# Coreless permanent magnet alternator for small turbines

**Who needs it**
Builders of small vertical-axis wind turbines and water wheels who charge 24 V batteries. They want a slow generator that the blades drive directly, with no gearbox, and that starts in light wind.

**Output**
- Three-phase, into an outside rectifier and charge controller
- At least 180 W into 28 V DC at 400 rpm, at 70% efficiency or better
- No magnetic notching
- The controller brakes it by shorting the phases, for up to 5 s from 400 rpm
- Survives a runaway to 800 rpm

**Loads**
- Turbine of up to 18 kg on top
- Wind: 250 N sideways, 450 mm above the blade carrier's seat
- Gusts can lift with 100 N more than the turbine's weight; nothing may rub
- Bearings last 20,000 h at 400 rpm under the full side load

**Fits**
- Mast (stands still): socket of 30 mm bore, 80 mm deep. At its foot is a ledge about 7 mm thick, through which an M27 x 1.5 thread passes to nuts below. A 9 mm locking screw enters from the side, 44.5 mm above the ledge.
- Blade carrier (turns): 114 mm centring recess, eight M8 bolts on a 96 mm circle. Some turbines bolt a second carrier underneath, with the same pattern.
- Three coloured leads go down inside the mast, with at least 140 mm free.

**Size and mass**
- At most 270 mm across
- At most 11 kg

**Environment and service**
- Outdoors in rain and spray, IP54, up to 40 °C
- One person can open and close it with hand tools for a bearing change

**Volume**
- 3,000 a year

---

## What the mast and the blades ask

The mast holds a fixed shaft and the blades turn round it, so the housing is the rotor. The leads can then leave through a hollow shaft without slip rings.

The side load sets the bearings. With their centres 58 mm apart, 250 N acting 467 mm above the upper one puts 250 x 467 / 58 = 2.0 kN on the lower bearing and 2.3 kN on the upper. A 6206 (30 x 62 x 16, rated 19.5 kN) lasts (19.5 / 2.27)³ = 640 million turns, or about 26,000 h at 400 rpm. A 6006 has the same bore but is rated 13.3 kN, and would last about 8,400 h.

## Getting 28 V at low speed

A drum rotor would need curved magnets and a thin cup of windings held at one end. I choose flat discs: a cast stator plate between two magnet rings.

One magnet ring facing a plain iron would save half the magnets. Over the 16.5 mm between pole faces, two 8 mm magnets give about 1.26 x 16 / (16 + 1.05 x 16.5) = 0.6 T, or some 0.53 T after leakage. One magnet gives a third less, and the unloaded voltage would fall to about 25 V at 400 rpm, short of the 28 V needed.

There are sixteen poles and twelve coils, four coils in series to a phase. Eight poles would double the flux that each iron carries between neighbours. The irons would grow from 5.5 to 11 mm and add 2.2 kg, which breaks the 11 kg limit. At 5.5 mm the iron carries 0.6 T x 1,125 mm² / 2 over the 48 x 5.5 mm left beside a screw hole, or 1.3 T, which mild steel takes easily.

Each coil has 48 turns of 1.5 mm wire, in 8 layers of 6. I estimate 15.2 V a phase at 380 rpm, so the bridge gives 1.35 x √3 x 15.2 = 35.5 V unloaded. With 36 turns it would barely reach 28 V at 400 rpm and would not charge.

A phase is 192 turns of about 115 mm, which is 22 m and, with its links, 0.22 ohm. At 6.2 A the current density is 3.5 A/mm².

## A resin stator that must pass braking torque

Shorted at 400 rpm, the machine can brake with at most 3 x 16² / 0.22 / 41.9 = 83 N m. Screws squeezing bare resin would loosen as it creeps. Six aluminium compression limiters are therefore cast in on a 58 mm circle, and a steel clamp ring and an aluminium hub grip their ends. Each passes 83 / (6 x 0.029) = 480 N. At a friction of 0.15 that takes 3.2 kN a screw, so the tightening torque must be set to keep it.

A DIN 6885 key takes the torque to the shaft. It presses on the hub with about 135 MPa, and 6061-T6 yields at about 275. The shaft's keyway sees about 170, against 205. The mast's locking screw may then have to take 83 / 0.012 = 6.9 kN; whether it can must be asked of the buyer.

The stator is 13.5 mm thick: 9.5 mm of coil with 2 mm of epoxy on each face. That leaves 1.5 mm of running gap on each side.

## Keeping the gap when a gust lifts the turbine

The turbine's weight rests through the upper bearing on the shaft's collar. A wave washer pushes the housing the same way, so there is no end play. Its 75 N and the rotor's own weight of over 60 N outweigh a lift of 100 N. In a harder gust, a stop ring on the lower inner ring meets the stator hub after 0.2 mm. Both parts stand still, so they don't rub, and 1.3 mm of gap remains.

## The shaft

It is 304 stainless, 30 mm with a 16 mm bore. At the socket's mouth 250 N x 550 mm = 138 N m gives 56 MPa in the plain tube, against a yield of about 205. The circlip groove sees about 50 MPa before its sharp corners raise it. The locking screw's hole is blind, so neither rain nor the screw reaches the leads.

The three leads enter through a lined cross hole above the stator. At the lower end they pass through a silicone plug, poured behind a moulded bush, which seals the bore and takes the pull.

## Two shells from one die

Six thousand shells a year justify pressure die casting. Both shells are A380 from one die with changed core pins. Cast iron, 2.7 times as dense, would add well over 2 kg and break the mass limit.

Die casting asks for walls near 4 mm, draft, fillets and a cored hub. Bearing seat, iron seat and spigot are then turned. Eight ribs stiffen each face against the magnets. Both hubs carry the 114 mm register and the M8 threads, so a second carrier fits below.

The top hub is closed and only the bottom needs a seal, which goes in from outside. The rim screws enter from below and fill their threads in the upper shell, so they leave no pockets on top to hold rain.

## Closing the housing against its magnets

The field varies round the ring roughly as a sine with a peak of 0.53 T, so the rings attract each other with 0.53² / 4μ0 = 56 kPa. That is 1.0 kN over the pole faces alone and 1.2 kN over the whole ring from 55 to 100 mm radius. I take 1.1 kN, which hands can't control. Four M5 threads in the lower shell take M5 x 80 bolts that bear on solid bosses of the upper shell. They give 45 mm of travel at about 275 N each. Set screws plug the threads afterwards.

## Other processes and bought parts

- Back irons, magnet combs and the clamp ring are laser-cut.
- Magnets are sintered NdFeB, glued in the comb's windows and potted. At 800 rpm one pulls outward with about 38 N, which is 0.03 MPa on its glue.
- Coils are wound on moulded phenolic formers, joined by their own ends and one bent wire at the star point, and cast under vacuum.
- Shaft, hub and stop ring are turned.
- Bearings, seal, key, circlip, washers, nuts, limiters and screws are bought.

## Order of assembly

1. Wind and join the coils, solder on the leads, cast the stator and clamp it to its hub.
2. Feed the leads through the shaft, slide the hub onto its key and bond it. Fit the circlip, shim, wave washer and stop ring, then the bush and plug.
3. Build each shell with its bearing and magnet ring.
4. Slide the lower shell up the shaft. Let the upper shell down on the four bolts.
5. Tighten the rim screws, plug the jacking threads, and fit the seal and nuts.

## Check against the brief

- **180 W at 400 rpm:** to be tested. I estimate 7.6 A at 28 V, or 213 W, already at 380 rpm.
- **70% efficiency:** to be tested. With about 45 W lost, 213 / 258 gives 83%.
- **No notching:** met; no iron stands between the poles, and the steel clamp ring stays 19 mm inside the magnets.
- **Starting in light wind:** to be tested; the drag of seal and bearings isn't worked out.
- **5 s of shorting:** to be tested. At most 3.5 kW for 5 s warms 1.1 kg of copper by about 41 K.
- **800 rpm:** to be tested by spinning; the glue stress is low.
- **Turbine and wind load:** met in the shaft against yield, at 56 MPa of 205. Fatigue at its notches, and in the shells, where the load reverses every turn, must be worked out before release. The running gap under side load is to be measured.
- **Uplift:** met; the housing stays down at 100 N, and even on the stop ring 1.3 mm of gap is left.
- **Bearing life:** met, about 26,000 h at the upper bearing.
- **Mast and carrier fits:** met: 30 mm shank free for 87 mm, M27 x 1.5, 9 mm hole 44.5 mm above the ledge; 114 mm register, eight M8 on 96 mm.
- **Free leads:** met, about 160 mm.
- **270 mm across:** met, 242 mm over the lugs.
- **11 kg:** met, about 9.5 kg.
- **IP54 and 40 °C:** to be tested. Magnets are good for 120 °C, and the resin is class B.
- **Opening by hand:** met with the four bolts, at 275 N each. The bearing change stays open: both bearings are bonded in and the upper seat is blind, so it also takes heat and an internal puller. A compound must be chosen that lets go below the magnets' 120 °C, and the buyer asked whether such tools will do.
- **3,000 a year:** the processes suit it, but the time to wind 36,000 coils and cast 3,000 stators is still to be worked out; not costed.

Weak spots: the seal's lip runs on unhardened stainless and will wear it, so it needs a hardened track. The lead plug holds only an estimated 100 N a lead, so the mast's down cable needs its own clamp, which the buyer must confirm. Warm aluminium loosens its grip on the bearings, so they also take retaining compound.

design.py (build123d, millimetres) builds the pieces and their assembly, and ends with product, the parts list, where each made piece names the folder of its shop programs.

FILE: design.py
"""Coreless axial-flux alternator: the housing and its two magnet rings turn round a cast stator on a fixed hollow shaft."""
from math import cos, radians, sin, tan

from build123d import *


MID = 194  # height of the stator's middle plane; heights on shells, shaft and stator count from it
UP = (Align.CENTER, Align.CENTER, Align.MIN)
DOWN = (Align.CENTER, Align.CENTER, Align.MAX)

# Shells: one die casting, machined in two ways
RIM_R, BAND_Z = 121, 16
DISH_R, DISH_Z = 113, 25
HUB_R, HUB_Z = 58, 46.5
REGISTER_R, REGISTER_Z = 57, 40.5  # centres the blade carrier
LUGS, LUG_W, LUG_DRAFT = 8, 17, 4
LUG_TURN = 180 / LUGS
RIB_W, RIB_Z, RIB_R, RIB_SLOPE = 5, 38.5, 97, 17.5
EJECTOR_R, EJECTOR_D = 72, 8.5
WALL, STOCK, DRAFT, CORE_DRAFT = 4, 0.5, 1, 2.5
SPIGOT_R, SPIGOT_Z, SPIGOT_PLAY, SEAM = 118.5, 1.5, 0.05, 0.2  # the seam takes sealant
PARTING = -SPIGOT_Z - STOCK
RIM_SCREW_R, RIM_BOSS_D, RIM_HEAD_D, RIM_HEAD_Z = 114.5, 12, 9.5, 19.5
RIM_TAP = 12  # the rim screws come from below and fill their threads, so that no pocket holds rain
JACKS, JACK_R, JACK_TURN = 4, 108.5, 45  # M5 x 80 bolts part and close the shells against the magnets' 1.1 kN
JACK_BOSS_D, JACK_Z = 8.6, 10
HUB_WEB, GROOVE_R, GROOVE_W = 3, 32.5, 7
CARRIER_R, CARRIER_BOSS_D, CARRIER_TAP, CARRIER_DRILL = 48, 14, 16, 20  # M8 for the blade arms
TAP_DRILL, CLEAR = {4: 3.3, 5: 4.2, 8: 6.8}, {4: 4.5, 5: 5.5}

# Bearings ISO 15 size 6206, seal DIN 3760 30 x 55 x 7, circlip DIN 471, shim DIN 988
BEARING_R, BEARING_W, RACE_R, BALLS_R, BALL_R = 31, 16, 20.1, 23, 4.75
SEAT_R, SEAT_Z, BOSS_Z = BEARING_R - 0.02, 37, 19  # the turning rings are tight, the standing ones slide
SEAL_R, SEAL_W, SEAL_Z, LEAD_IN = 27.5, 7, HUB_Z - 1, 0.35  # the seal is fitted and renewed from outside
CLIP_R, CLIP_T, CLIP_SLOT, SHIM_T, WAVE_H = 14.3, 1.5, 1.6, 1, 2
WAVE_IN, WAVE_OUT, SHIM_R, STOP_T, LIFT = 17.5, 20.8, 21, 1.5, 0.2  # the housing can rise by LIFT
BEARING_Z = SEAT_Z - BEARING_W
FOOT_Z = -BEARING_Z + STOP_T + WAVE_H + SHIM_T + CLIP_T  # the stator hub stands on the circlip

# Stator: three phases in star, every third coil in series
COILS, TURNS, WIRE_D, FIRST_COIL = 12, 48, 1.5, 60
PHASE_VOLTS, PHASE_AMPS, HZ = 15.2, 6.2, 51  # at 380 rpm; the volts cold and unloaded
COIL_H, COIL_LEG = 9.5, 13  # 8 layers of 6 turns; IEC 60317 grade 1 wire is 1.57 over its enamel at most
RESIN, EYE_IN, EYE_OUT, FORMER_WALL = 2, 63, 90, 2
COIL_STEP, COIL_NOSE = 360 / COILS, EYE_IN - COIL_LEG
STATOR_R, STATOR_Z, CAST_PLAY = 105.3, COIL_H / 2 + RESIN, 0.4
END_Z, LINK_R, LINK_STEP, LINK_BEND = 2.5, 46, 3.7, 3  # a coil's start leaves its nose at -END_Z, its finish at +END_Z
LAP_R, LAP_L, LAP_D = 40, 8, 4.2  # the ends are soldered side by side, clear of the turns
RAMP_FOOT, RAMP_TOP, RAMP_PITCH, LEAD_BEND = 30.5, 23, 7, 7  # the cast-in leads climb out of the resin toward the liner
NOTCH_W, NOTCH_Y = 16, 31.5  # for the leads, in the clamp ring
FLANGE_R, SLEEVE_R, CLAMP_T, CLAMP_R, CLAMP_SCREWS = 36, 22, 4, 29, 6
LIMITER_D, LIMITER_BORE = 8.5, 5.3

# Rotors: one pole pair to a lug, so north faces south in every position of the rim screws
POLES, AIR_GAP = 2 * LUGS, 1.5
MAGNET_R, MAGNET_L, MAGNET_T, MAGNET_NARROW, MAGNET_WIDE = 77.5, 45, 8, 18, 32
IRON_IN, IRON_OUT, IRON_T, IRON_SCREW_R, POTTING_T = 52, 104, 5.5, 100, 7
LAND_R, COMB_T, COMB_PLAY = IRON_OUT + 0.15, 2, 0.35  # lands turned on the jacking bosses centre the iron
IRON_Z = STATOR_Z + AIR_GAP + MAGNET_T
PAD_Z = IRON_Z + IRON_T
IRON_HEAD_D = 9  # flush, so that rain runs off

# Shaft: slot and keyway face its +x, the cross holes its +y
SHAFT_R, SHANK_END, SHAFT_END, SHAFT_TURN = 15, -134, -168, -125
SHANK_R = SHAFT_R - 0.008  # 30 g6 for the mast socket, seal and bearings
THREAD_R, PITCH, THREAD_END = 13.5, 1.5, SHANK_END - 2.5  # ISO metric M27 x 1.5
SLOT_L, SLOT_W, SLOT_FLOOR = SHANK_END - SHAFT_END - 0.5, 5, 11
HUB_BORE_R = SHAFT_R + 0.015  # 30 F7
SIDE_HOLE_D, SIDE_HOLE_EDGE, SIDE_HOLE_Z = 9, 0.5, -89.5  # for the mast's locking screw
SIDE_HOLE_FLOOR = 9.5  # blind, so that neither rain nor the screw reaches the leads
BORE_R, SHAFT_TOP, COLLAR_R, COLLAR_Z, LEAD_HOLE_D, LEAD_Z = 8, 40, 18, 7.5, 10.1, 14
STOP_IN, STOP_LAND, STOP_BORE, STOP_OUT, STOP_RELIEF = SHAFT_R + 0.05, 19.5, SHIM_R + 0.2, 23, 0.5
STOP_H = BEARING_Z + FOOT_Z - LIFT  # ground to suit the shells and shaft, as gauged before closing
KEY_L, KEY_W, KEY_H, KEY_Z, KEY_FLOOR, KEY_ROOF = 20, 8, 7, -3.5, 11, 18.3  # DIN 6885 A
LINER_D, LINER_L, LINER_WALL, LINER_Y = 10, 12, 1, BORE_R - 1  # the sleeved leads pass with 1 to spare

# Nuts and tab washer
NUT_R, NUT_H, NUT_FACE_R, NUT_Z = 21, 11, 17, SHAFT_END + 3.5
NUT_SLOTS, NUT_SLOT_W, NUT_SLOT_R, NUT_TURN = 4, 6, 18.5, 12
NUT_BEVEL = (NUT_R - NUT_FACE_R) * tan(radians(30))
WASHER_R, WASHER_T, TAB_R, TAB_W, TABS = 18.5, 1, 22, 4.5, (-30, 0, 30, 165, 195, 225)
STAND = Pos(0, 0, MID) * Rot(0, 0, SHAFT_TURN)

# Leads: tinned copper strands in FEP, 600 V, 150 C, etched where resin and silicone must bond to them
PHASES = {"U": "yellow", "V": "blue", "W": "green"}
LEAD_MM2, LEAD_D, CORE_D, STRIP_L = 2.5, 2.6, 2, 6
SLEEVING_BORE, SLEEVING_D, SLEEVING_OUT = 4, 5, 64
TRUNK_BORE, TRUNK_L, TRUNK_Y, FAN_H = 6, 137, 15, 20  # one glass sleeve round all three, from the liner to FAN_H above the plug
BUSH_R, BUSH_T, BUSH_L = 12, 3.5, 10
BUSH_HOLES = [place.position for place in PolarLocations(3.7, 3, -30)]
PLUG_L = 30
TIE_AT, TIE_R = Vector(-11, 1, 12.5), 5.5  # drawn tight round both passes of all three tails; it flattens the sleeving
TAILS = [  # from the tie's middle: out of the bush, through the tie, round a loop and through the tie again
    [(6.5, -2, 5.5), (0, -0.5, 1), (-6, -1, 1), (-24, -8, 3), (-24, -26, 13), (0, -30, 13), (16, -17, 9), (12.5, -8.5, 3.5),
     (0, -4, 1), (-13, -7, 2), (-23, -14, 5)],
    [(7.5, -3, -1), (0, -2, -2.5), (-17, -5, -5), (-29, -17, 0), (-27, -25, 3), (4, -32, 9), (14, -14, 4), (9, -3, -4),
     (0, 1, -4), (-15, 2, -2), (-19, 2, -2)],
    [(7.5, 2.5, 1.5), (0, 3, -1), (-14, 3, 2), (-33, 8, -2), (-34, 26, -1), (-11, 33, -5), (2, 21, -4), (4.5, 12, -1),
     (0, 1.5, 3.5), (-7, -2, 6), (-20, -4, 8)]]


def turned(*points):
    """A solid of revolution from (radius, height) corners."""
    with BuildPart(mode=Mode.PRIVATE) as solid:
        with BuildSketch(Plane.XZ):
            Polygon(*points, align=None)
        revolve()
    return solid.part


def tapped(d, thread, drilled):
    """A tapped hole, down from z = 0."""
    r = TAP_DRILL[d] / 2
    return turned((0, 0), (d / 2, 0), (d / 2, -thread), (r, -thread), (r, -drilled), (0, -drilled - r * tan(radians(31))))


def drafted(plan, height, angle):
    """A level face drawn upward; a positive angle narrows it."""
    with BuildPart(mode=Mode.PRIVATE) as solid:
        extrude(plan, amount=height, dir=(0, 0, 1))
        draft(solid.faces() - solid.faces().filter_by(Plane.XY), Plane.XY.offset(plan.center().Z), angle)
    return solid.part


def between_lugs(inner, outer, web, z):
    """The part of a ring that lies between two of the eight webs."""
    with BuildSketch(Plane.XY.offset(z), mode=Mode.PRIVATE) as plan:
        Circle(outer)
        Circle(inner, mode=Mode.SUBTRACT)
        with PolarLocations(outer, LUGS, LUG_TURN):
            Rectangle(outer, web, mode=Mode.SUBTRACT)
        with PolarLocations(CARRIER_R, LUGS, LUG_TURN):
            Circle(CARRIER_BOSS_D / 2, mode=Mode.SUBTRACT)
        fillet(plan.vertices(), 2)
    return plan.sketch.faces().sort_by(Axis.X)[0]


def make_casting(lower):
    """The die's core pins at lugs and jacking bosses are changed between the two shells."""
    lean, core = tan(radians(DRAFT)), tan(radians(CORE_DRAFT))
    floor, roof, ledge = PAD_Z + STOCK, HUB_Z - WALL, BAND_Z - WALL
    rim, inside, boss = RIM_R + 0.4, RIM_R - 5, BEARING_R + 3
    pin = (1.8, 1.3, 10) if lower else (1.9, 1.3, 12)
    with BuildPart() as recess:
        add(drafted(between_lugs(DISH_R + 0.5, RIM_R + 10, LUG_W, BAND_Z), DISH_Z, -LUG_DRAFT))
        fillet(recess.edges().group_by(Axis.Z)[0], 1.2)
    with BuildPart() as pocket:  # cores out the hub
        add(drafted(between_lugs(boss + 1.5, HUB_R - WALL, HUB_WEB, floor), roof - floor, CORE_DRAFT))
        fillet(pocket.edges().group_by(Axis.Z)[-1], 0.9)
    with BuildPart() as rib:
        with BuildSketch(Plane.XY.offset(DISH_Z)) as plan:
            with Locations(((HUB_R - WALL + RIB_R) / 2, 0)):
                SlotOverall(RIB_R - HUB_R + WALL, RIB_W)
            with Locations((EJECTOR_R, 0)):
                Circle(EJECTOR_D / 2)
            fillet(plan.vertices().sort_by_distance((EJECTOR_R, 0))[:4], 1.5)
        add(drafted(plan.sketch.face(), HUB_Z - DISH_Z, 1.5))
        split(bisect_by=Plane(Pos(HUB_R, 0, RIB_Z) * Rot(0, RIB_SLOPE, 0)), keep=Keep.BOTTOM)
    with BuildPart() as casting:
        with BuildSketch(Plane.XZ) as section:
            Polygon((inside, PARTING), (rim + lean * (DISH_Z - PARTING), PARTING), (rim, DISH_Z), (HUB_R + 0.2, DISH_Z),
                    (HUB_R - 0.3, HUB_Z + STOCK), (0, HUB_Z + STOCK), (0, roof), (SEAL_R - 0.8, roof),
                    (SEAL_R - STOCK, SEAT_Z - STOCK), (BEARING_R - 1, SEAT_Z - STOCK), (BEARING_R - 0.3, BOSS_Z - STOCK),
                    (boss, BOSS_Z - STOCK), (boss + 0.3, floor), (HUB_R - 2, floor), (HUB_R, PAD_Z - STOCK),
                    (DISH_R - WALL, PAD_Z - STOCK), (DISH_R - WALL + 0.5, ledge), (inside - core * (ledge - PARTING), ledge), align=None)
            fillet([v for v in section.vertices() if 0 < v.X < RIM_R and v.Y > 0], 1)
        revolve()
        with PolarLocations(0, LUGS):
            add([recess, pocket], mode=Mode.SUBTRACT)
        band = max(casting.faces().filter_by(GeomType.CONE), key=lambda f: f.area)
        dish = casting.faces().filter_by(Plane.XY).filter_by_position(Axis.Z, DISH_Z - 0.1, DISH_Z + 0.1)[0]
        fillet([e for e in band.edges() + dish.outer_wire().edges() if e.center().Z > ledge], 0.9)
        with PolarLocations(0, LUGS, LUG_TURN):
            add(rib)
        fillet(casting.edges(Select.NEW), 0.8)
        with Locations((0, 0, PARTING)), PolarLocations(RIM_SCREW_R, LUGS, LUG_TURN):  # screw bosses
            Cone(RIM_BOSS_D / 2, RIM_BOSS_D / 2 + 0.6, floor - PARTING + 1, align=UP)
        fillet([e for e in casting.edges(Select.NEW) if e.center().Z > 0], 0.8)
        with Locations((0, 0, JACK_Z)), PolarLocations(JACK_R - STOCK, LUGS):  # jacking bosses
            Cone(JACK_BOSS_D / 2, JACK_BOSS_D / 2 + 0.6, floor - JACK_Z + 1, align=UP)
        fillet(casting.edges(Select.NEW), 0.8)
        with Locations((0, 0, PARTING)), PolarLocations(RIM_SCREW_R, LUGS, LUG_TURN):  # cored leads for the drills
            Cone(*pin, align=UP, mode=Mode.SUBTRACT)
        with Locations((0, 0, RIM_HEAD_Z + STOCK if lower else DISH_Z)), PolarLocations(RIM_SCREW_R, LUGS, LUG_TURN):
            Cone(*pin, rotation=(180, 0, 0), align=UP, mode=Mode.SUBTRACT)
            if lower:
                Cone(RIM_HEAD_D / 2 - 0.8, RIM_HEAD_D / 2 - 0.3, DISH_Z - RIM_HEAD_Z, align=UP, mode=Mode.SUBTRACT)
        if lower:
            with Locations((0, 0, DISH_Z)), PolarLocations(JACK_R, JACKS, JACK_TURN):
                Cone(*pin, rotation=(180, 0, 0), align=UP, mode=Mode.SUBTRACT)
        with Locations((0, 0, HUB_Z + STOCK)), PolarLocations(CARRIER_R, LUGS, LUG_TURN):
            Cone(2.3, 3.1, CARRIER_DRILL - 1, align=DOWN, mode=Mode.SUBTRACT)
        with Locations((0, 0, HUB_Z + 1)):  # a groove that thins the bearing's shoulder
            Torus(GROOVE_R, GROOVE_W / 2, mode=Mode.SUBTRACT)
    return casting.part


def make_shell(lower):
    """The cuts that both shells share."""
    under, over, beyond = PARTING - 1, HUB_Z + 1, RIM_R + 2
    with BuildPart() as shell:
        add(make_casting(lower))
        add(turned((0, SEAT_Z), (SEAT_R, SEAT_Z), (SEAT_R, BOSS_Z + 1), (SEAT_R + 0.4, BOSS_Z),
                   (IRON_IN, BOSS_Z), (IRON_IN, PAD_Z), (LAND_R, PAD_Z), (LAND_R, -SPIGOT_Z),
                   (RIM_R, -SPIGOT_Z), (RIM_R, REGISTER_Z), (REGISTER_R, REGISTER_Z), (REGISTER_R, HUB_Z - 0.5),
                   (REGISTER_R - 0.5, HUB_Z), (0, HUB_Z), (0, over), (beyond, over), (beyond, under), (0, under)),
            mode=Mode.SUBTRACT)
        with Locations((0, 0, HUB_Z)), PolarLocations(CARRIER_R, LUGS, LUG_TURN):
            add(tapped(8, CARRIER_TAP, CARRIER_DRILL), mode=Mode.SUBTRACT)
        with Locations((0, 0, DISH_Z)), PolarLocations(IRON_SCREW_R, LUGS):
            CounterSinkHole(CLEAR[4] / 2, IRON_HEAD_D / 2, WALL + 1, 90)
    return shell.part


def make_upper_shell():
    with BuildPart() as shell:  # its jacking bosses stay solid, for the screws' tips
        add(make_shell(lower=False))
        with Locations((0, 0, SPIGOT_Z)):
            Cylinder(SPIGOT_R, 5, align=DOWN, mode=Mode.SUBTRACT)
            with PolarLocations(RIM_SCREW_R, LUGS, LUG_TURN):
                Cylinder(CLEAR[5] / 2, DISH_Z - RIM_TAP - SPIGOT_Z, align=UP, mode=Mode.SUBTRACT)
                Hole(5 / 2)  # M5
    return shell.part


def make_lower_shell():
    spigot, shoulder = SPIGOT_R - SPIGOT_PLAY, SPIGOT_Z + SEAM
    with BuildPart() as shell:
        add(make_shell(lower=True))
        add(turned((spigot - 1, PARTING), (spigot, PARTING + 1), (spigot, shoulder), (RIM_R + 1, shoulder), (RIM_R + 1, PARTING)),
            mode=Mode.SUBTRACT)
        add(turned((0, 0), (SEAL_R, 0), (SEAL_R, SEAL_Z), (SEAL_R + LEAD_IN, HUB_Z), (0, HUB_Z)), mode=Mode.SUBTRACT)
        with Locations((0, 0, DISH_Z)):
            with PolarLocations(RIM_SCREW_R, LUGS, LUG_TURN):
                CounterBoreHole(CLEAR[5] / 2, RIM_HEAD_D / 2, DISH_Z - RIM_HEAD_Z, DISH_Z - PARTING)
            with PolarLocations(JACK_R, JACKS, JACK_TURN):
                Hole(5 / 2, DISH_Z - JACK_Z + 1)  # M5 jacking threads, plugged in service
    return shell.part


def make_shaft():
    with BuildPart() as shaft:
        add(turned((BORE_R, SHAFT_END + 0.5), (BORE_R + 0.5, SHAFT_END), (THREAD_R - 1, SHAFT_END), (THREAD_R, SHAFT_END + 1),
                   (THREAD_R, SHANK_END), (SHANK_R - 0.5, SHANK_END), (SHANK_R, SHANK_END + 1), (SHANK_R, FOOT_Z - CLIP_SLOT),
                   (CLIP_R, FOOT_Z - CLIP_SLOT), (CLIP_R, FOOT_Z), (SHANK_R, FOOT_Z), (SHANK_R, COLLAR_Z),
                   (COLLAR_R, COLLAR_Z), (COLLAR_R, BEARING_Z), (SHANK_R, BEARING_Z), (SHANK_R, SHAFT_TOP - 3),
                   (SHANK_R - 1, SHAFT_TOP), (BORE_R + 0.5, SHAFT_TOP), (BORE_R, SHAFT_TOP - 0.5)))
        with BuildSketch(Plane.YZ.offset(SLOT_FLOOR)):  # for the washer's inner tab
            with Locations((0, SHAFT_END)):
                SlotOverall(2 * SLOT_L, SLOT_W, rotation=90)
        with BuildSketch(Plane.YZ.offset(KEY_FLOOR)):
            with Locations((0, KEY_Z)):
                SlotOverall(KEY_L, KEY_W, rotation=90)
        extrude(amount=SHAFT_R, mode=Mode.SUBTRACT)
        with BuildSketch(Plane.XZ.offset(-SIDE_HOLE_FLOOR)):
            with Locations((0, SIDE_HOLE_Z)):
                Circle(SIDE_HOLE_D / 2)
        with BuildSketch(Plane.XZ):
            with Locations((0, LEAD_Z)):
                Circle(LEAD_HOLE_D / 2)
        extrude(amount=-COLLAR_R - 1, mode=Mode.SUBTRACT)
        with Locations(Pos(0, SHANK_R, SIDE_HOLE_Z) * Rot(-90, 0, 0)):  # the seal's lips pass over this edge
            CounterSinkHole(SIDE_HOLE_D / 2, SIDE_HOLE_D / 2 + SIDE_HOLE_EDGE, 1, 90)
    return shaft.part


def make_stator_hub():
    with BuildPart() as hub:
        add(turned((HUB_BORE_R, FOOT_Z), (FLANGE_R, FOOT_Z), (FLANGE_R, -STATOR_Z), (SLEEVE_R, -STATOR_Z),
                   (SLEEVE_R, COLLAR_Z), (HUB_BORE_R + 0.5, COLLAR_Z), (HUB_BORE_R, COLLAR_Z - 0.5)))
        Box(KEY_ROOF, KEY_W, -2 * FOOT_Z, align=(Align.MIN, Align.CENTER, Align.CENTER), mode=Mode.SUBTRACT)
        with PolarLocations(CLAMP_R, CLAMP_SCREWS):
            Hole(5 / 2)  # M5
    return hub.part


def make_clamp_ring():
    with BuildPart() as ring:
        with BuildSketch() as flat:
            Circle(FLANGE_R)
            Circle(SLEEVE_R + 0.2, mode=Mode.SUBTRACT)
            Rectangle(NOTCH_W, NOTCH_Y, align=(Align.CENTER, Align.MIN), mode=Mode.SUBTRACT)
            fillet(flat.vertices().filter_by(lambda v: v.Y > 1), 3)
            with PolarLocations(CLAMP_R, CLAMP_SCREWS):
                Circle(CLEAR[5] / 2, mode=Mode.SUBTRACT)
        extrude(amount=CLAMP_T)
    return ring.part


def make_compression_limiter():
    """Cast into the stator: it takes the clamp screw's load off the resin, and the torque into the hub"""
    with BuildPart() as limiter:
        Cylinder(LIMITER_D / 2, 2 * STATOR_Z)
        Torus(LIMITER_D / 2 + 1.5, 2, mode=Mode.SUBTRACT)
        Hole(LIMITER_BORE / 2)
    return limiter.part


def wedge(near, far, narrow, wide, corner):
    """A trapezium along x, from its half widths."""
    with BuildSketch(mode=Mode.PRIVATE) as plan:
        Polygon((near, -narrow), (far, -wide), (far, wide), (near, narrow), align=None)
        fillet(plan.vertices(), corner)
    return plan.sketch


def coil_eye():
    half = radians(COIL_STEP / 2)
    return wedge(EYE_IN, EYE_OUT, *[x * tan(half) - (COIL_LEG + RESIN / 2) / cos(half) for x in (EYE_IN, EYE_OUT)], 3)


def eye_post(plan):
    return drafted(Pos(0, 0, -STATOR_Z) * plan.face(), 2 * STATOR_Z, DRAFT)


def make_coil_former():
    """Sits on a peg of the stator's mould and spans its faces, so that the coil can neither sink nor wander"""
    outside, inside = eye_post(coil_eye()), eye_post(offset(coil_eye(), -FORMER_WALL))
    with BuildPart() as former:
        add(outside)
        add(inside, mode=Mode.SUBTRACT)
    return former.part


def at_coil(k, radius, beside, z):
    return Vector(radius, beside, z).rotate(Axis.Z, k * COIL_STEP)


# A coil's start runs on to lap the finish of the third coil ahead. The first three finishes lap the leads, the last three starts the star link.
COIL_PLACES = [Rot(0, 0, FIRST_COIL + k * COIL_STEP) for k in range(COILS)]
SERIES_START = [at_coil(0, COIL_NOSE + 1, 0, -END_Z), *[at_coil(k, LINK_R - k * LINK_STEP, 0, -END_Z) for k in range(3)],
                *[at_coil(3, LAP_R + run, -WIRE_D, END_Z) for run in (-LINK_BEND, LAP_L)]]
STAR_START = [*SERIES_START[:2], at_coil(0, LINK_R, LINK_BEND + LAP_L, -END_Z)]
STAR_CORNER = LINK_R * tan(radians(COIL_STEP / 2))
STAR_LINK = [at_coil(k, LINK_R, beside, WIRE_D - END_Z)
             for k, beside in ((0, LINK_BEND), (0, STAR_CORNER), (1, STAR_CORNER), (2, LINK_BEND + LAP_L))]


def round_wire(corners, d=WIRE_D, bend=LINK_BEND):
    with BuildPart(mode=Mode.PRIVATE) as wire:
        with BuildLine():
            FilletPolyline(*corners, radius=bend)
        with BuildSketch(Plane(corners[0], z_dir=corners[1] - corners[0])):
            Circle(d / 2)
        sweep()
    return wire.part


def make_coil(start=SERIES_START):
    """Wound in two halves from the middle of its wire outward, so that both ends leave the outer layer"""
    eye = coil_eye()
    with BuildPart() as coil:
        with BuildSketch():
            offset(eye, COIL_LEG)
        extrude(amount=COIL_H / 2, both=True)
        add(eye_post(eye), mode=Mode.SUBTRACT)
        with BuildSketch(Plane.YZ.offset(LAP_R)), Locations((0, END_Z)):
            Circle(WIRE_D / 2)
        extrude(amount=COIL_NOSE + 1 - LAP_R)
        add(round_wire(start))
    return coil.part


def make_star_coil():
    return make_coil(STAR_START)


def make_star_link():
    return round_wire(STAR_LINK)


def buried_lead(k):
    """The corners of lead k: its bare end lies along the coil's finish, then it runs insulated round the limiter and up its ramp."""
    beside = (WIRE_D + CORE_D) / 2 * (-1 if k else 1)
    *lap, turn = [at_coil(k + FIRST_COIL / COIL_STEP, LAP_R + run, beside, END_Z) for run in (LAP_L, -0.5, -4.5)]
    level = [Vector(turn.X, RAMP_FOOT, END_Z)] if k == 1 else [turn, Vector((1 - k) * RAMP_PITCH, RAMP_FOOT, END_Z)]
    return [*lap, *level, Vector(0, RAMP_TOP, LEAD_Z)]


def lead_end(k):
    tip, *insulated, top = buried_lead(k)
    with BuildPart() as end:
        with BuildSketch(Plane(tip, z_dir=insulated[0] - tip)):
            Circle(CORE_D / 2)
        extrude(amount=(insulated[0] - tip).length)
        add(round_wire([*insulated, (insulated[-1] + top) / 2], LEAD_D, LEAD_BEND))
    return end.part


def winding():
    coils = [make_coil()] * (COILS - 3) + [make_star_coil()] * 3
    return [*[place * coil for place, coil in zip(COIL_PLACES, coils)], COIL_PLACES[-3] * make_star_link()]


def lap_sleeves():
    """The room that solder and glass sleeving take round each lap"""
    sleeve = Cylinder(LAP_D / 2, LAP_L + 2.5)
    finishes = [place * Pos(LAP_R + LAP_L / 2, WIRE_D / 2 * (-1 if k else 1), END_Z) * Rot(0, 90, 0) for k, place in enumerate(COIL_PLACES)]
    star = [place * Pos(LINK_R, LINK_BEND + LAP_L / 2, WIRE_D / 2 - END_Z) * Rot(90, 0, 0) for place in COIL_PLACES[-3:]]
    return (finishes + star) * sleeve


def make_stator_body():
    wiring = lap_sleeves() + winding() + [lead_end(k) for k in range(3)]
    post, limiter = eye_post(coil_eye()), make_compression_limiter()
    with BuildPart() as body:  # class B epoxy, with glass cloth in both faces
        Cylinder(STATOR_R, 2 * STATOR_Z)
        Hole(SLEEVE_R + CAST_PLAY)
        with PolarLocations(CLAMP_R, CLAMP_SCREWS):
            Hole(CLEAR[5] / 2)
            add(limiter, mode=Mode.SUBTRACT)
        with Locations(COIL_PLACES):
            add(post, mode=Mode.SUBTRACT)
        for insert in wiring:
            add(insert, mode=Mode.SUBTRACT)
    return body.part


def make_back_iron():
    with BuildPart() as iron:
        Cylinder(IRON_OUT, IRON_T, align=UP)
        Hole(IRON_IN)
        with PolarLocations(IRON_SCREW_R, LUGS):
            Hole(4 / 2)  # M4
    return iron.part


def pole_face():
    return wedge(-MAGNET_L / 2, MAGNET_L / 2, MAGNET_NARROW / 2, MAGNET_WIDE / 2, 1.5)


def make_magnet():
    with BuildPart() as magnet:  # grade N40H, for 120 C; north at +z
        with BuildSketch():
            add(pole_face())
        extrude(amount=MAGNET_T / 2, both=True)
    return magnet.part


# On the iron's face; every second magnet is turned over.
MAGNET_PLACES = [Rot(0, 0, (k + 0.5) * 360 / POLES) * Pos(MAGNET_R, 0, -MAGNET_T / 2) * Rot(180 * k, 0, 0) for k in range(POLES)]


def round_magnets(thickness, play):
    """A layer round the magnets. Plugs screwed into the iron index it by its holes, and keep glue and resin out of the threads."""
    window = offset(pole_face(), play) if play else pole_face()
    with BuildPart() as layer:
        with BuildSketch():
            Circle(IRON_OUT - 0.3)
            Circle(IRON_IN, mode=Mode.SUBTRACT)
            with PolarLocations(MAGNET_R, POLES, 180 / POLES):
                add(window, mode=Mode.SUBTRACT)
            with PolarLocations(IRON_SCREW_R, LUGS):
                Circle(CLEAR[4] / 2, mode=Mode.SUBTRACT)
        extrude(amount=thickness)
    return layer.part


def make_magnet_comb():  # holds the magnets on pitch while their glue sets
    return round_magnets(COMB_T, COMB_PLAY)


def make_magnet_potting():  # from the comb down toward the pole faces
    return round_magnets(COMB_T - POTTING_T, 0)


def make_slotted_nut():
    with BuildPart() as nut:
        add(turned((THREAD_R, 0), (NUT_FACE_R, 0), (NUT_R, NUT_BEVEL), (NUT_R, NUT_H - 0.5), (NUT_R - 0.5, NUT_H), (THREAD_R, NUT_H)))
        with PolarLocations(NUT_SLOT_R, NUT_SLOTS):
            Box(NUT_R, NUT_SLOT_W, NUT_H, align=(Align.MIN, Align.CENTER, Align.MIN), mode=Mode.SUBTRACT)
    return nut.part


def make_tab_washer():
    outward = (Align.MIN, Align.CENTER)
    with BuildPart() as washer:
        with BuildSketch() as flat:
            Circle(WASHER_R)
            for angle in TABS:
                Rectangle(TAB_R, TAB_W, rotation=angle, align=outward)
            Circle(THREAD_R + 0.25, mode=Mode.SUBTRACT)
            with Locations((SLOT_FLOOR + 0.5, 0)):
                Rectangle(TAB_W, TAB_W, align=outward)
            fillet(flat.vertices(), WASHER_T / 2)
        extrude(amount=WASHER_T)
    return washer.part


def make_lead_bush():
    plug = BORE_R + 0.4  # squeezed in the bore
    with BuildPart() as bush:
        add(turned((0, -BUSH_T), (BUSH_R, -BUSH_T), (BUSH_R, 0), (plug, 0), (plug, BUSH_L - 2), (plug - 0.9, BUSH_L), (0, BUSH_L)))
        fillet(bush.edges().group_by(Axis.Z)[0], 1)
        with Locations(BUSH_HOLES):
            Hole(SLEEVING_D / 2 - 0.1)  # grips the sleeving
    return bush.part


def make_bore_plug():
    with BuildPart() as plug:  # poured onto the bush, above the sleeving: it seals the bore and takes the pull on the leads
        Cylinder(BORE_R - 0.02, PLUG_L, align=UP)
        with Locations(BUSH_HOLES):
            Hole(LEAD_D / 2)
    return plug.part


def make_lead_liner():
    with BuildPart() as liner:  # keeps the leads off the cross hole's edges
        Cylinder(LINER_D / 2, LINER_L, align=UP)
        Hole(LINER_D / 2 - LINER_WALL)
    return liner.part


def make_inner_ring():
    with BuildPart() as ring:
        Cylinder(RACE_R, BEARING_W, align=UP)
        Hole(SHAFT_R)
        chamfer(ring.edges(Select.LAST).filter_by(GeomType.CIRCLE), 1)
        with Locations((0, 0, BEARING_W / 2)):
            Torus(BALLS_R, BALL_R)  # the balls in their cage
    return ring.part


def make_outer_ring():
    with BuildPart() as ring:
        Cylinder(BEARING_R, BEARING_W, align=UP)
        chamfer(ring.edges().filter_by(GeomType.CIRCLE), 1)
        Hole(RACE_R + 0.3)
        with Locations((0, 0, BEARING_W / 2)):
            Torus(BALLS_R, BALL_R + 0.03, mode=Mode.SUBTRACT)
    return ring.part


def make_wave_washer():
    sheet = 0.5
    wave = (WAVE_H - sheet) / 2
    edges = [Edge.make_spline([(r * cos(radians(a)), r * sin(radians(a)), wave + wave * cos(radians(3 * a))) for a in range(0, 360, 10)],
                              periodic=True) for r in (WAVE_IN, WAVE_OUT)]
    with BuildPart() as washer:
        extrude(Face.make_surface_from_curves(*edges), amount=sheet, dir=(0, 0, 1))
    return washer.part


def make_stop_ring():
    """A cup on the lower inner ring: it holds the wave washer, and meets the stator hub before a magnet can rub"""
    return turned((STOP_IN, 0), (STOP_LAND, 0), (STOP_LAND, STOP_RELIEF), (STOP_OUT, STOP_RELIEF), (STOP_OUT, STOP_H),
                  (STOP_BORE, STOP_H), (STOP_BORE, STOP_T), (STOP_IN, STOP_T))


def make_shim():
    with BuildPart() as shim:
        Cylinder(SHIM_R, SHIM_T, align=UP)
        Hole(SHAFT_R + 0.03)
    return shim.part


def make_shaft_seal():
    """Packed with grease. Its main lip faces the weather, so it trails as the seal is pushed up the shank"""
    case = [(SEAL_R - 0.6, 0), (SEAL_R, 0.7), (SEAL_R, SEAL_W), (SEAL_R - 2.4, SEAL_W), (SEAL_R - 2.4, 2)]
    lips = [(2.1, 2), (2.5, 6.6), (1.6, 6.6), (0, 5), (1.4, 2), (1.4, 1.3), (0, 0.7), (0, 0.3), (1.5, 0)]
    return turned(*case, *[(SHAFT_R + r, z) for r, z in lips])


def make_circlip():
    with BuildPart() as clip:
        with BuildSketch():
            with Locations((0, 0.7)):
                Circle(CLIP_R + 2.8)
            with Locations((0, -CLIP_R - 1.5)):
                RectangleRounded(12.2, 6, 0.5)
                Rectangle(4.2, 8, mode=Mode.SUBTRACT)
            Circle(CLIP_R, mode=Mode.SUBTRACT)
            with Locations((0, -CLIP_R - 2.5)), GridLocations(8.2, 0, 2, 1):
                Circle(1, mode=Mode.SUBTRACT)
        extrude(amount=CLIP_T)
    return clip.part


def make_key():
    with BuildPart() as key:
        with BuildSketch():
            SlotOverall(KEY_L, KEY_W)
        extrude(amount=KEY_H)
        chamfer(key.faces().filter_by(Axis.Z).edges(), 0.3)
    return key.part


def socket_screw(head, d, length, key):
    with BuildPart() as screw:
        add(turned(*head, (d / 2, 0.5 - length), (d / 2 - 0.5, -length), (0, -length)))
        with BuildSketch(Plane.XY.offset(head[0][1])):
            RegularPolygon(key / 2, 6, major_radius=False)
        extrude(amount=-0.7 * key, mode=Mode.SUBTRACT)
    return screw.part


def make_cap_screw(length):  # ISO 4762 M5
    return socket_screw([(0, 5), (3.85, 5), (4.25, 4.5), (4.25, 0), (2.5, 0)], 5, length, 4)


def make_iron_screw():  # ISO 10642 M4
    return socket_screw([(0, 0), (IRON_HEAD_D / 2, 0), (2, 2 - IRON_HEAD_D / 2)], 4, 8, 2.5)


def make_jack_plug():  # ISO 4026 M5
    return socket_screw([(0, 0), (2, 0), (2.5, -0.5)], 5, 8, 2.5)


def make_cable_tie():
    with BuildPart() as tie:
        with BuildSketch(Plane.YZ):
            Circle(TIE_R + 1)
            Rectangle(1, TIE_AT.Z, align=(Align.CENTER, Align.MAX))
            Circle(TIE_R, mode=Mode.SUBTRACT)
        extrude(amount=1.25, both=True)
        with Locations((0, 0, -TIE_R - 0.1)):
            Box(4.7, 5, 3, align=DOWN)
    return tie.part


def fixed(*point):
    """A point of the shaft or stator, as it stands in the product."""
    return (STAND * Pos(*point)).position


def tail(k):
    """Lead k outside the bush, coiled by hand for transport: its sleeved, its plain and its stripped stretch."""
    points = [fixed(BUSH_HOLES[k] + (0, 0, SHAFT_END - BUSH_T)), *[TIE_AT + point for point in TAILS[k]]]
    line = Spline(*points, tangents=[(0, 0, -1), (points[-1] - points[-2]).normalized()], tangent_scalars=[1, 1])
    cuts = [0, SLEEVING_OUT / line.length, 1 - STRIP_L / line.length, 1]
    return [line.trim(start, end) for start, end in zip(cuts, cuts[1:])]


def phase_leads():
    """From the coils' finishes through resin, liner, bore, plug and bush. All of it stands still with the shaft."""
    def grip(copy, k, z):
        return {"by": copy, "at": fixed(BUSH_HOLES[k] + (0, 0, z)), "along": down, "after": copy}

    def dressed(*via, **cover):
        return {"via": via, "dressed": True, **cover}

    def along(line):
        steps = round(line.length / 3)
        return [line @ (n / steps) for n in range(steps)]

    down, inward = (0, 0, -1), Vector(0, -1, 0).rotate(Axis.Z, SHAFT_TURN)
    liner, in_bush = fixed(0, TRUNK_Y, LEAD_Z), BUSH_L - 1
    # Neutral-cure silicone in the liner's mouth keeps the leads from rising toward the rotor
    holds = {"liner": {"by": "glue", "on": "Lead liner-1", "at": liner, "along": inward, "after": "@cast stator"},
             "fan": {"at": fixed(0, 0, SHAFT_END + BUSH_L + PLUG_L + FAN_H), "along": down}}
    runs = [{"via": ["liner", TRUNK_L, fixed(0, -BORE_R / 2, 0), "fan"], "cover": f"white sleeve {TRUNK_BORE}"}]
    ends, wires = {}, []
    for k, (net, colour) in enumerate(PHASES.items()):
        lap, plug, bush, cuff, out = [f"{net} {place}" for place in ("lap", "plug", "bush", "cuff", "out")]
        tip, heel, *corners = map(fixed, buried_lead(k))
        ramp = FilletPolyline(tip, *corners, liner, radius=LEAD_BEND)
        sleeved, loop, _ = tail(k)
        ends[lap] = {"on": f"Coil-{k + 1}", "by": "solder", "at": tip, "out": (heel - tip).normalized()}
        ends[out] = {"by": "open", "at": loop @ 1, "out": -(loop % 1)}  # to the mast's cable and the controller's bridge
        holds[plug] = grip("Bore plug-1", k, SHAFT_END + in_bush + PLUG_L)
        holds[bush] = grip("Lead bush-1", k, SHAFT_END + in_bush)
        holds[cuff] = {"at": loop @ 0, "along": loop % 0}
        runs += [dressed(lap, round(ramp.length), *corners, "liner"), dressed("fan", FAN_H + 2, plug, PLUG_L, bush),
                 dressed(bush, in_bush + BUSH_T + SLEEVING_OUT, *along(sleeved), cuff, cover=f"white sleeve {SLEEVING_BORE}"),
                 dressed(cuff, round(loop.length), *along(loop)[1:], out)]
        wires.append([net, f"{lap}.1", f"{out}.1", f"{LEAD_MM2} mm2 FEP 600 V {colour}", PHASE_AMPS])
    return {"name": "Phase leads", "after": "Star link-1", "ends": ends, "holds": holds, "runs": runs, "wires": wires}


def bare_strands(k):
    tip = tail(k)[-1]
    return {"d": CORE_D, "finish": "tin", "through": [["stator", tip @ t, tip % t] for t in (0, 1)]}

if __name__ == "__main__":
    top, bottom = Pos(0, 0, MID), Pos(0, 0, MID) * Rot(180, 0, 0)
    irons = [side * Pos(0, 0, IRON_Z) for side in (bottom, top)]
    bearings = [STAND * Pos(0, 0, z) for z in (-SEAT_Z, BEARING_Z)]
    former, coil, star_coil, limiter = make_coil_former(), make_coil(), make_star_coil(), make_compression_limiter()
    iron, comb, magnet, potting = make_back_iron(), make_magnet_comb(), make_magnet(), make_magnet_potting()
    inner_ring, outer_ring, nut, jack_plug = make_inner_ring(), make_outer_ring(), make_slotted_nut(), make_jack_plug()
    rim_screw, clamp_screw, iron_screw = make_cap_screw(45), make_cap_screw(25), make_iron_screw()

    assembly = Compound(children=[
        top * make_upper_shell(),  # Upper shell-1
        bottom * make_lower_shell(),  # Lower shell-1
        *[bottom * Pos(0, 0, RIM_HEAD_Z) * place * rim_screw for place in PolarLocations(RIM_SCREW_R, LUGS, LUG_TURN)],  # Rim screw
        *[bottom * Pos(0, 0, DISH_Z) * place * jack_plug for place in PolarLocations(JACK_R, JACKS, JACK_TURN)],  # Jack plug
        *[place * iron for place in irons],  # Back iron
        *[side * Pos(0, 0, DISH_Z) * place * iron_screw
          for side in (bottom, top) for place in PolarLocations(IRON_SCREW_R, LUGS)],  # Iron screw
        *[side * place * magnet for side in irons for place in MAGNET_PLACES],  # Magnet
        *[place * Pos(0, 0, -COMB_T) * comb for place in irons],  # Magnet comb
        *[place * Pos(0, 0, -COMB_T) * potting for place in irons],  # Magnet potting
        STAND * make_shaft(),  # Shaft-1
        STAND * Pos(KEY_FLOOR, 0, KEY_Z) * Rot(0, 90, 0) * make_key(),  # Key-1
        STAND * make_stator_hub(),  # Stator hub-1
        STAND * make_stator_body(),  # Stator body-1
        *[STAND * place * former for place in COIL_PLACES],  # Coil former
        *[STAND * place * coil for place in COIL_PLACES[:-3]],  # Coil
        *[STAND * place * star_coil for place in COIL_PLACES[-3:]],  # Star coil
        STAND * COIL_PLACES[-3] * make_star_link(),  # Star link-1
        *[STAND * place * limiter for place in PolarLocations(CLAMP_R, CLAMP_SCREWS)],  # Compression limiter
        STAND * Pos(0, 0, STATOR_Z) * make_clamp_ring(),  # Clamp ring-1
        *[STAND * Pos(0, 0, STATOR_Z + CLAMP_T) * place * clamp_screw for place in PolarLocations(CLAMP_R, CLAMP_SCREWS)],  # Clamp screw
        *[place * inner_ring for place in bearings],  # Bearing inner ring
        *[place * outer_ring for place in bearings],  # Bearing outer ring
        STAND * Pos(0, 0, FOOT_Z - CLIP_T) * make_circlip(),  # Circlip-1
        STAND * Pos(0, 0, FOOT_Z - CLIP_T - SHIM_T) * make_shim(),  # Shim-1
        STAND * Pos(0, 0, STOP_T - BEARING_Z) * make_wave_washer(),  # Wave washer-1
        STAND * Pos(0, 0, -BEARING_Z) * make_stop_ring(),  # Stop ring-1
        bottom * Pos(0, 0, SEAL_Z - SEAL_W) * make_shaft_seal(),  # Shaft seal-1
        STAND * Pos(0, LINER_Y, LEAD_Z) * Rot(-90, 0, 0) * make_lead_liner(),  # Lead liner-1
        STAND * Pos(0, 0, SHAFT_END) * make_lead_bush(),  # Lead bush-1
        STAND * Pos(0, 0, SHAFT_END + BUSH_L) * make_bore_plug(),  # Bore plug-1
        *[top * Pos(0, 0, z) * Rot(0, 0, NUT_TURN) * nut for z in (NUT_Z + NUT_H + WASHER_T, NUT_Z)],  # Slotted nut
        STAND * Pos(0, 0, NUT_Z + NUT_H) * make_tab_washer(),  # Tab washer-1
        Pos(TIE_AT) * make_cable_tie(),  # Cable tie-1
    ])

    def copies(name, count, after=0):
        return [f"{name}-{after + k + 1}" for k in range(count)]

    def put(names, way, travel):
        return {"put": names, "from": way, "travel": travel}

    def rotor_steps(n, inward, outward):
        return [{"group": f"magnet ring {n + 1}", "steps": [
                    {"put": [f"Back iron-{n + 1}"]}, put([f"Magnet comb-{n + 1}"], inward, 20), put(magnets[n], inward, 20),
                    {"put": [f"Magnet potting-{n + 1}"], "in_place": "poured"}]},
                put([f"Bearing inner ring-{n + 1}", f"Bearing outer ring-{n + 1}"], inward, 50),
                put([f"@magnet ring {n + 1}"], inward, 40), put(copies("Iron screw", LUGS, n * LUGS), outward, 30)]

    def thread(male, start, end):
        return [{"male": male, "d": 2 * THREAD_R, "pitch": PITCH, "from": [0, 0, start], "to": [0, 0, end]}]

    above, below = [0, 0, 1], [0, 0, -1]
    key_side, lead_side = (list(Vector(1, 0, 0).rotate(Axis.Z, SHAFT_TURN + a)) for a in (0, 90))
    coils, formers = copies("Coil", COILS - 3) + copies("Star coil", 3), copies("Coil former", COILS)
    limiters = copies("Compression limiter", CLAMP_SCREWS)
    magnets = [copies("Magnet", POLES, n * POLES) for n in (0, 1)]
    bearing = {"bought": "shielded ball bearing 6206-2Z C3, 30 x 62 x 16", "material": "bearing steel 100Cr6", "finish": "bright steel"}

    product = {
        "name": "Coreless permanent magnet alternator",
        "yearly": 3000,
        "pieces": {
            "Upper shell": {"folder": "upper_shell", "material": "aluminium A380", "finish": "#c4c2bf paint"},
            "Lower shell": {"folder": "lower_shell", "material": "aluminium A380", "finish": "#c4c2bf paint"},
            "Back iron": {"folder": "back_iron", "material": "mild steel S235", "finish": "zinc steel"},
            "Magnet": {"folder": "magnet", "material": "magnet NdFeB", "finish": "nickel"},
            "Magnet comb": {"folder": "magnet_comb", "material": "aluminium 5052-H32", "finish": "aluminium"},
            "Magnet potting": {"folder": "magnet_potting", "material": "cast epoxy", "finish": "black plastic"},
            "Shaft": {"folder": "shaft", "material": "stainless steel 304", "finish": "stainless steel",
                      "threads": thread(True, SHAFT_END, THREAD_END)},
            "Stator hub": {"folder": "stator_hub", "material": "aluminium 6061-T6", "finish": "aluminium"},
            "Stator body": {"folder": "stator_body", "material": "cast epoxy", "finish": "#b98a3c plastic"},
            "Coil": {"folder": "coil", "material": "copper winding", "finish": "copper"},
            "Star coil": {"folder": "star_coil", "material": "copper winding", "finish": "copper"},
            "Coil former": {"folder": "coil_former", "material": "bakelite", "finish": "black plastic"},
            "Star link": {"folder": "star_link", "material": "copper ETP", "finish": "copper"},
            "Clamp ring": {"folder": "clamp_ring", "material": "mild steel S235", "finish": "zinc steel"},
            "Lead bush": {"folder": "lead_bush", "material": "silicone", "finish": "black rubber"},
            "Lead liner": {"folder": "lead_liner", "material": "silicone", "finish": "black rubber"},
            "Bore plug": {"folder": "bore_plug", "material": "silicone", "finish": "black rubber"},
            "Stop ring": {"folder": "stop_ring", "material": "stainless steel 304", "finish": "stainless steel"},
            "Bearing inner ring": {**bearing, "grams": 95},
            "Bearing outer ring": {**bearing, "grams": 105},
            "Rim screw": {"bought": "ISO4762 M5x45", "finish": "stainless steel"},
            "Clamp screw": {"bought": "ISO4762 M5x25", "finish": "stainless steel"},
            "Iron screw": {"bought": "ISO10642 M4x8", "finish": "stainless steel"},
            "Jack plug": {"bought": "ISO4026 M5x8", "finish": "stainless steel"},
            "Compression limiter": {"bought": "moulded-in compression limiter for M5, 8.5 x 5.3 x 13.5, grooved",
                                    "material": "aluminium 6061-T6", "finish": "aluminium", "grams": 1.2},
            "Slotted nut": {"bought": "slotted round nut M27x1.5, 4 slots, 42 x 11", "material": "steel C45", "finish": "blackened steel",
                            "grams": 62, "threads": thread(False, 0, NUT_H)},
            "Tab washer": {"bought": "tab washer for round nut M27, 44 x 27.5 x 1", "material": "steel DC01",
                           "finish": "blackened steel", "grams": 4.6},
            "Key": {"bought": "parallel key DIN6885 A 8 x 7 x 20, steel C45", "material": "steel C45", "finish": "bright steel", "grams": 8},
            "Circlip": {"bought": "shaft circlip DIN 471 30 x 1.5, groove 28.6 x 1.6", "material": "spring steel",
                        "finish": "blackened spring steel", "grams": 3.2, "flexible": True},
            "Wave washer": {"bought": "wave spring washer for bearing 6004, 41.6 x 35 x 0.5, 75 N", "material": "spring steel",
                            "finish": "bright steel", "grams": 1.6, "flexible": True},  # 4 high when free
            "Shim": {"bought": "shim ring 30 x 42 x 1, steel, DIN 988", "material": "steel strip, cold rolled", "finish": "steel", "grams": 5.3},
            "Shaft seal": {"bought": "rotary shaft seal 30 x 55 x 7, type AS, nbr, stainless spring", "material": "rubber",
                           "finish": "black rubber", "grams": 23},
            "Cable tie": {"bought": "cable tie 2.5 x 100, nylon, 80 N", "material": "pa66", "finish": "natural white nylon",
                          "grams": 0.3, "flexible": True},
        },
        "bodies": {
            "stator": ["Shaft-1"],
            "rotor": ["Upper shell-1", "Lower shell-1", "Shaft seal-1", *magnets[0], *magnets[1], *copies("Back iron", 2),
                      *copies("Magnet comb", 2), *copies("Magnet potting", 2), *copies("Bearing outer ring", 2),
                      *copies("Rim screw", LUGS), *copies("Iron screw", 2 * LUGS), *copies("Jack plug", JACKS)],
        },
        "joins": [  # every screw also takes thread-locking compound
            *[[name, f"Back iron-{n + 1}", "glue"] for n in (0, 1) for name in (*magnets[n], f"Magnet comb-{n + 1}")],
            *[[f"Magnet potting-{n}", f"Magnet comb-{n}", "glue"] for n in (1, 2)],
            *[[name, on, "glue"] for name, on in zip(coils, formers)],
            *[["Stator body-1", name, "overmould"] for name in (*coils, *formers, *limiters, "Star link-1")],
            *[[name, ahead, "solder"] for name, ahead in zip(coils, coils[3:])],
            *[["Star link-1", name, "solder"] for name in coils[-3:]],
            ["Stator hub-1", "Shaft-1", "glue"],  # retaining compound takes up the play; the key carries the torque
            # Pressed in with retaining compound, since warm aluminium loses half the fit
            ["Bearing outer ring-1", "Lower shell-1", "press"], ["Bearing outer ring-2", "Upper shell-1", "press"],
            ["Shaft seal-1", "Lower shell-1", "press"], ["Lead bush-1", "Shaft-1", "press"],
            ["Bore plug-1", "Shaft-1", "glue"], ["Bore plug-1", "Lead bush-1", "glue"], ["Lead liner-1", "Shaft-1", "glue"],
            # Flange sealant on the rim and round the iron screws' holes; the screws carry the load
            ["Upper shell-1", "Lower shell-1", "glue"], ["Back iron-1", "Lower shell-1", "glue"], ["Back iron-2", "Upper shell-1", "glue"],
        ],
        "joints": [{"name": "spin", "type": "hinge", "on": "stator", "moves": "rotor", "at": [0, 0, MID], "axis": above}],
        "harnesses": [phase_leads()],
        "cables": [bare_strands(k) for k in range(3)],
        "order": [
            {"group": "cast stator", "steps": [
                {"put": formers}, *[{"put": [name], "in_place": "wound"} for name in coils],  # on its former, which then goes on the mould's peg
                {"put": ["Star link-1"], "in_place": "threaded"}, put(limiters, above, 20),  # and the leads are soldered on
                {"put": ["Stator body-1"], "in_place": "poured"}, put(["Stator hub-1"], below, 30),
                put(["Clamp ring-1"], above, 20), put(copies("Clamp screw", CLAMP_SCREWS), above, 40)]},
            {"group": "lower rotor", "steps": [{"put": ["Lower shell-1"]}, *rotor_steps(0, above, below)]},
            {"group": "upper rotor", "steps": [{"put": ["Upper shell-1"]}, *rotor_steps(1, below, above)]},
            {"put": ["Shaft-1"]}, put(["Key-1"], key_side, 20), put(["Lead liner-1"], lead_side, 20),
            put(["@cast stator"], below, 200),  # its leads go ahead through liner and bore, and are drawn on as it rises
            put(["Circlip-1"], below, 160), put(["Shim-1"], below, 160), put(["Wave washer-1"], below, 160), put(["Stop ring-1"], below, 160),
            put(["Lead bush-1"], below, 20), {"put": ["Bore plug-1"], "in_place": "poured"},  # once the leads are through
            put(["@lower rotor"], below, 190), put(["@upper rotor"], above, 60),  # let down the last 40 on the jacking screws
            put(copies("Rim screw", LUGS), below, 50), put(copies("Jack plug", JACKS), below, 20), put(["Shaft seal-1"], below, 140),
            put(["Slotted nut-1"], below, 40), put(["Tab washer-1"], below, 30),
            put(["Slotted nut-2"], below, 30), {"put": ["Cable tie-1"], "in_place": "tied"},  # until now the tails hang straight
        ],
        "show": [{"move": {"spin": 90}, "seconds": 1.5}, {"move": {"spin": 720}, "seconds": 4.5, "steady": True}],
        "carries": [{"on": ["Upper shell-1"], "newtons": 200}, {"on": ["Upper shell-1"], "newtons": 300, "way": [1, 0, 0]}],  # blades, wind
        "stands": False,
        "mounted": ["Shaft-1"],
        "spec": {"volts": 28, "amps": 7.6, "watts": 200,  # DC at 380 rpm; bridge, fuse and brake are the outside controller's
                 "hz": HZ, "ka": 0.06, "bil_kv": 2.5, "watts_lost": 45, "cooling": "AN", "ip": 54,
                 "loads": [{"on": "Upper shell-1", "newtons": 300, "way": [1, 0, 0], "at": [0, 0, MID + 500]}],  # wind on the blades
                 "grams": 9500, "size": [2 * RIM_R, 2 * RIM_R, None],
                 "mates": [["Shaft-1", "M27x1.5"], ["Upper shell-1", f"PCD {2 * CARRIER_R}"]],
                 # The lock nut, the tab washer and the mast's locking screw come off too
                 "swap": {"pull": above, "grip": "Upper shell-1", "release": "Slotted nut-1", "live": False, "tools": True}},
    }
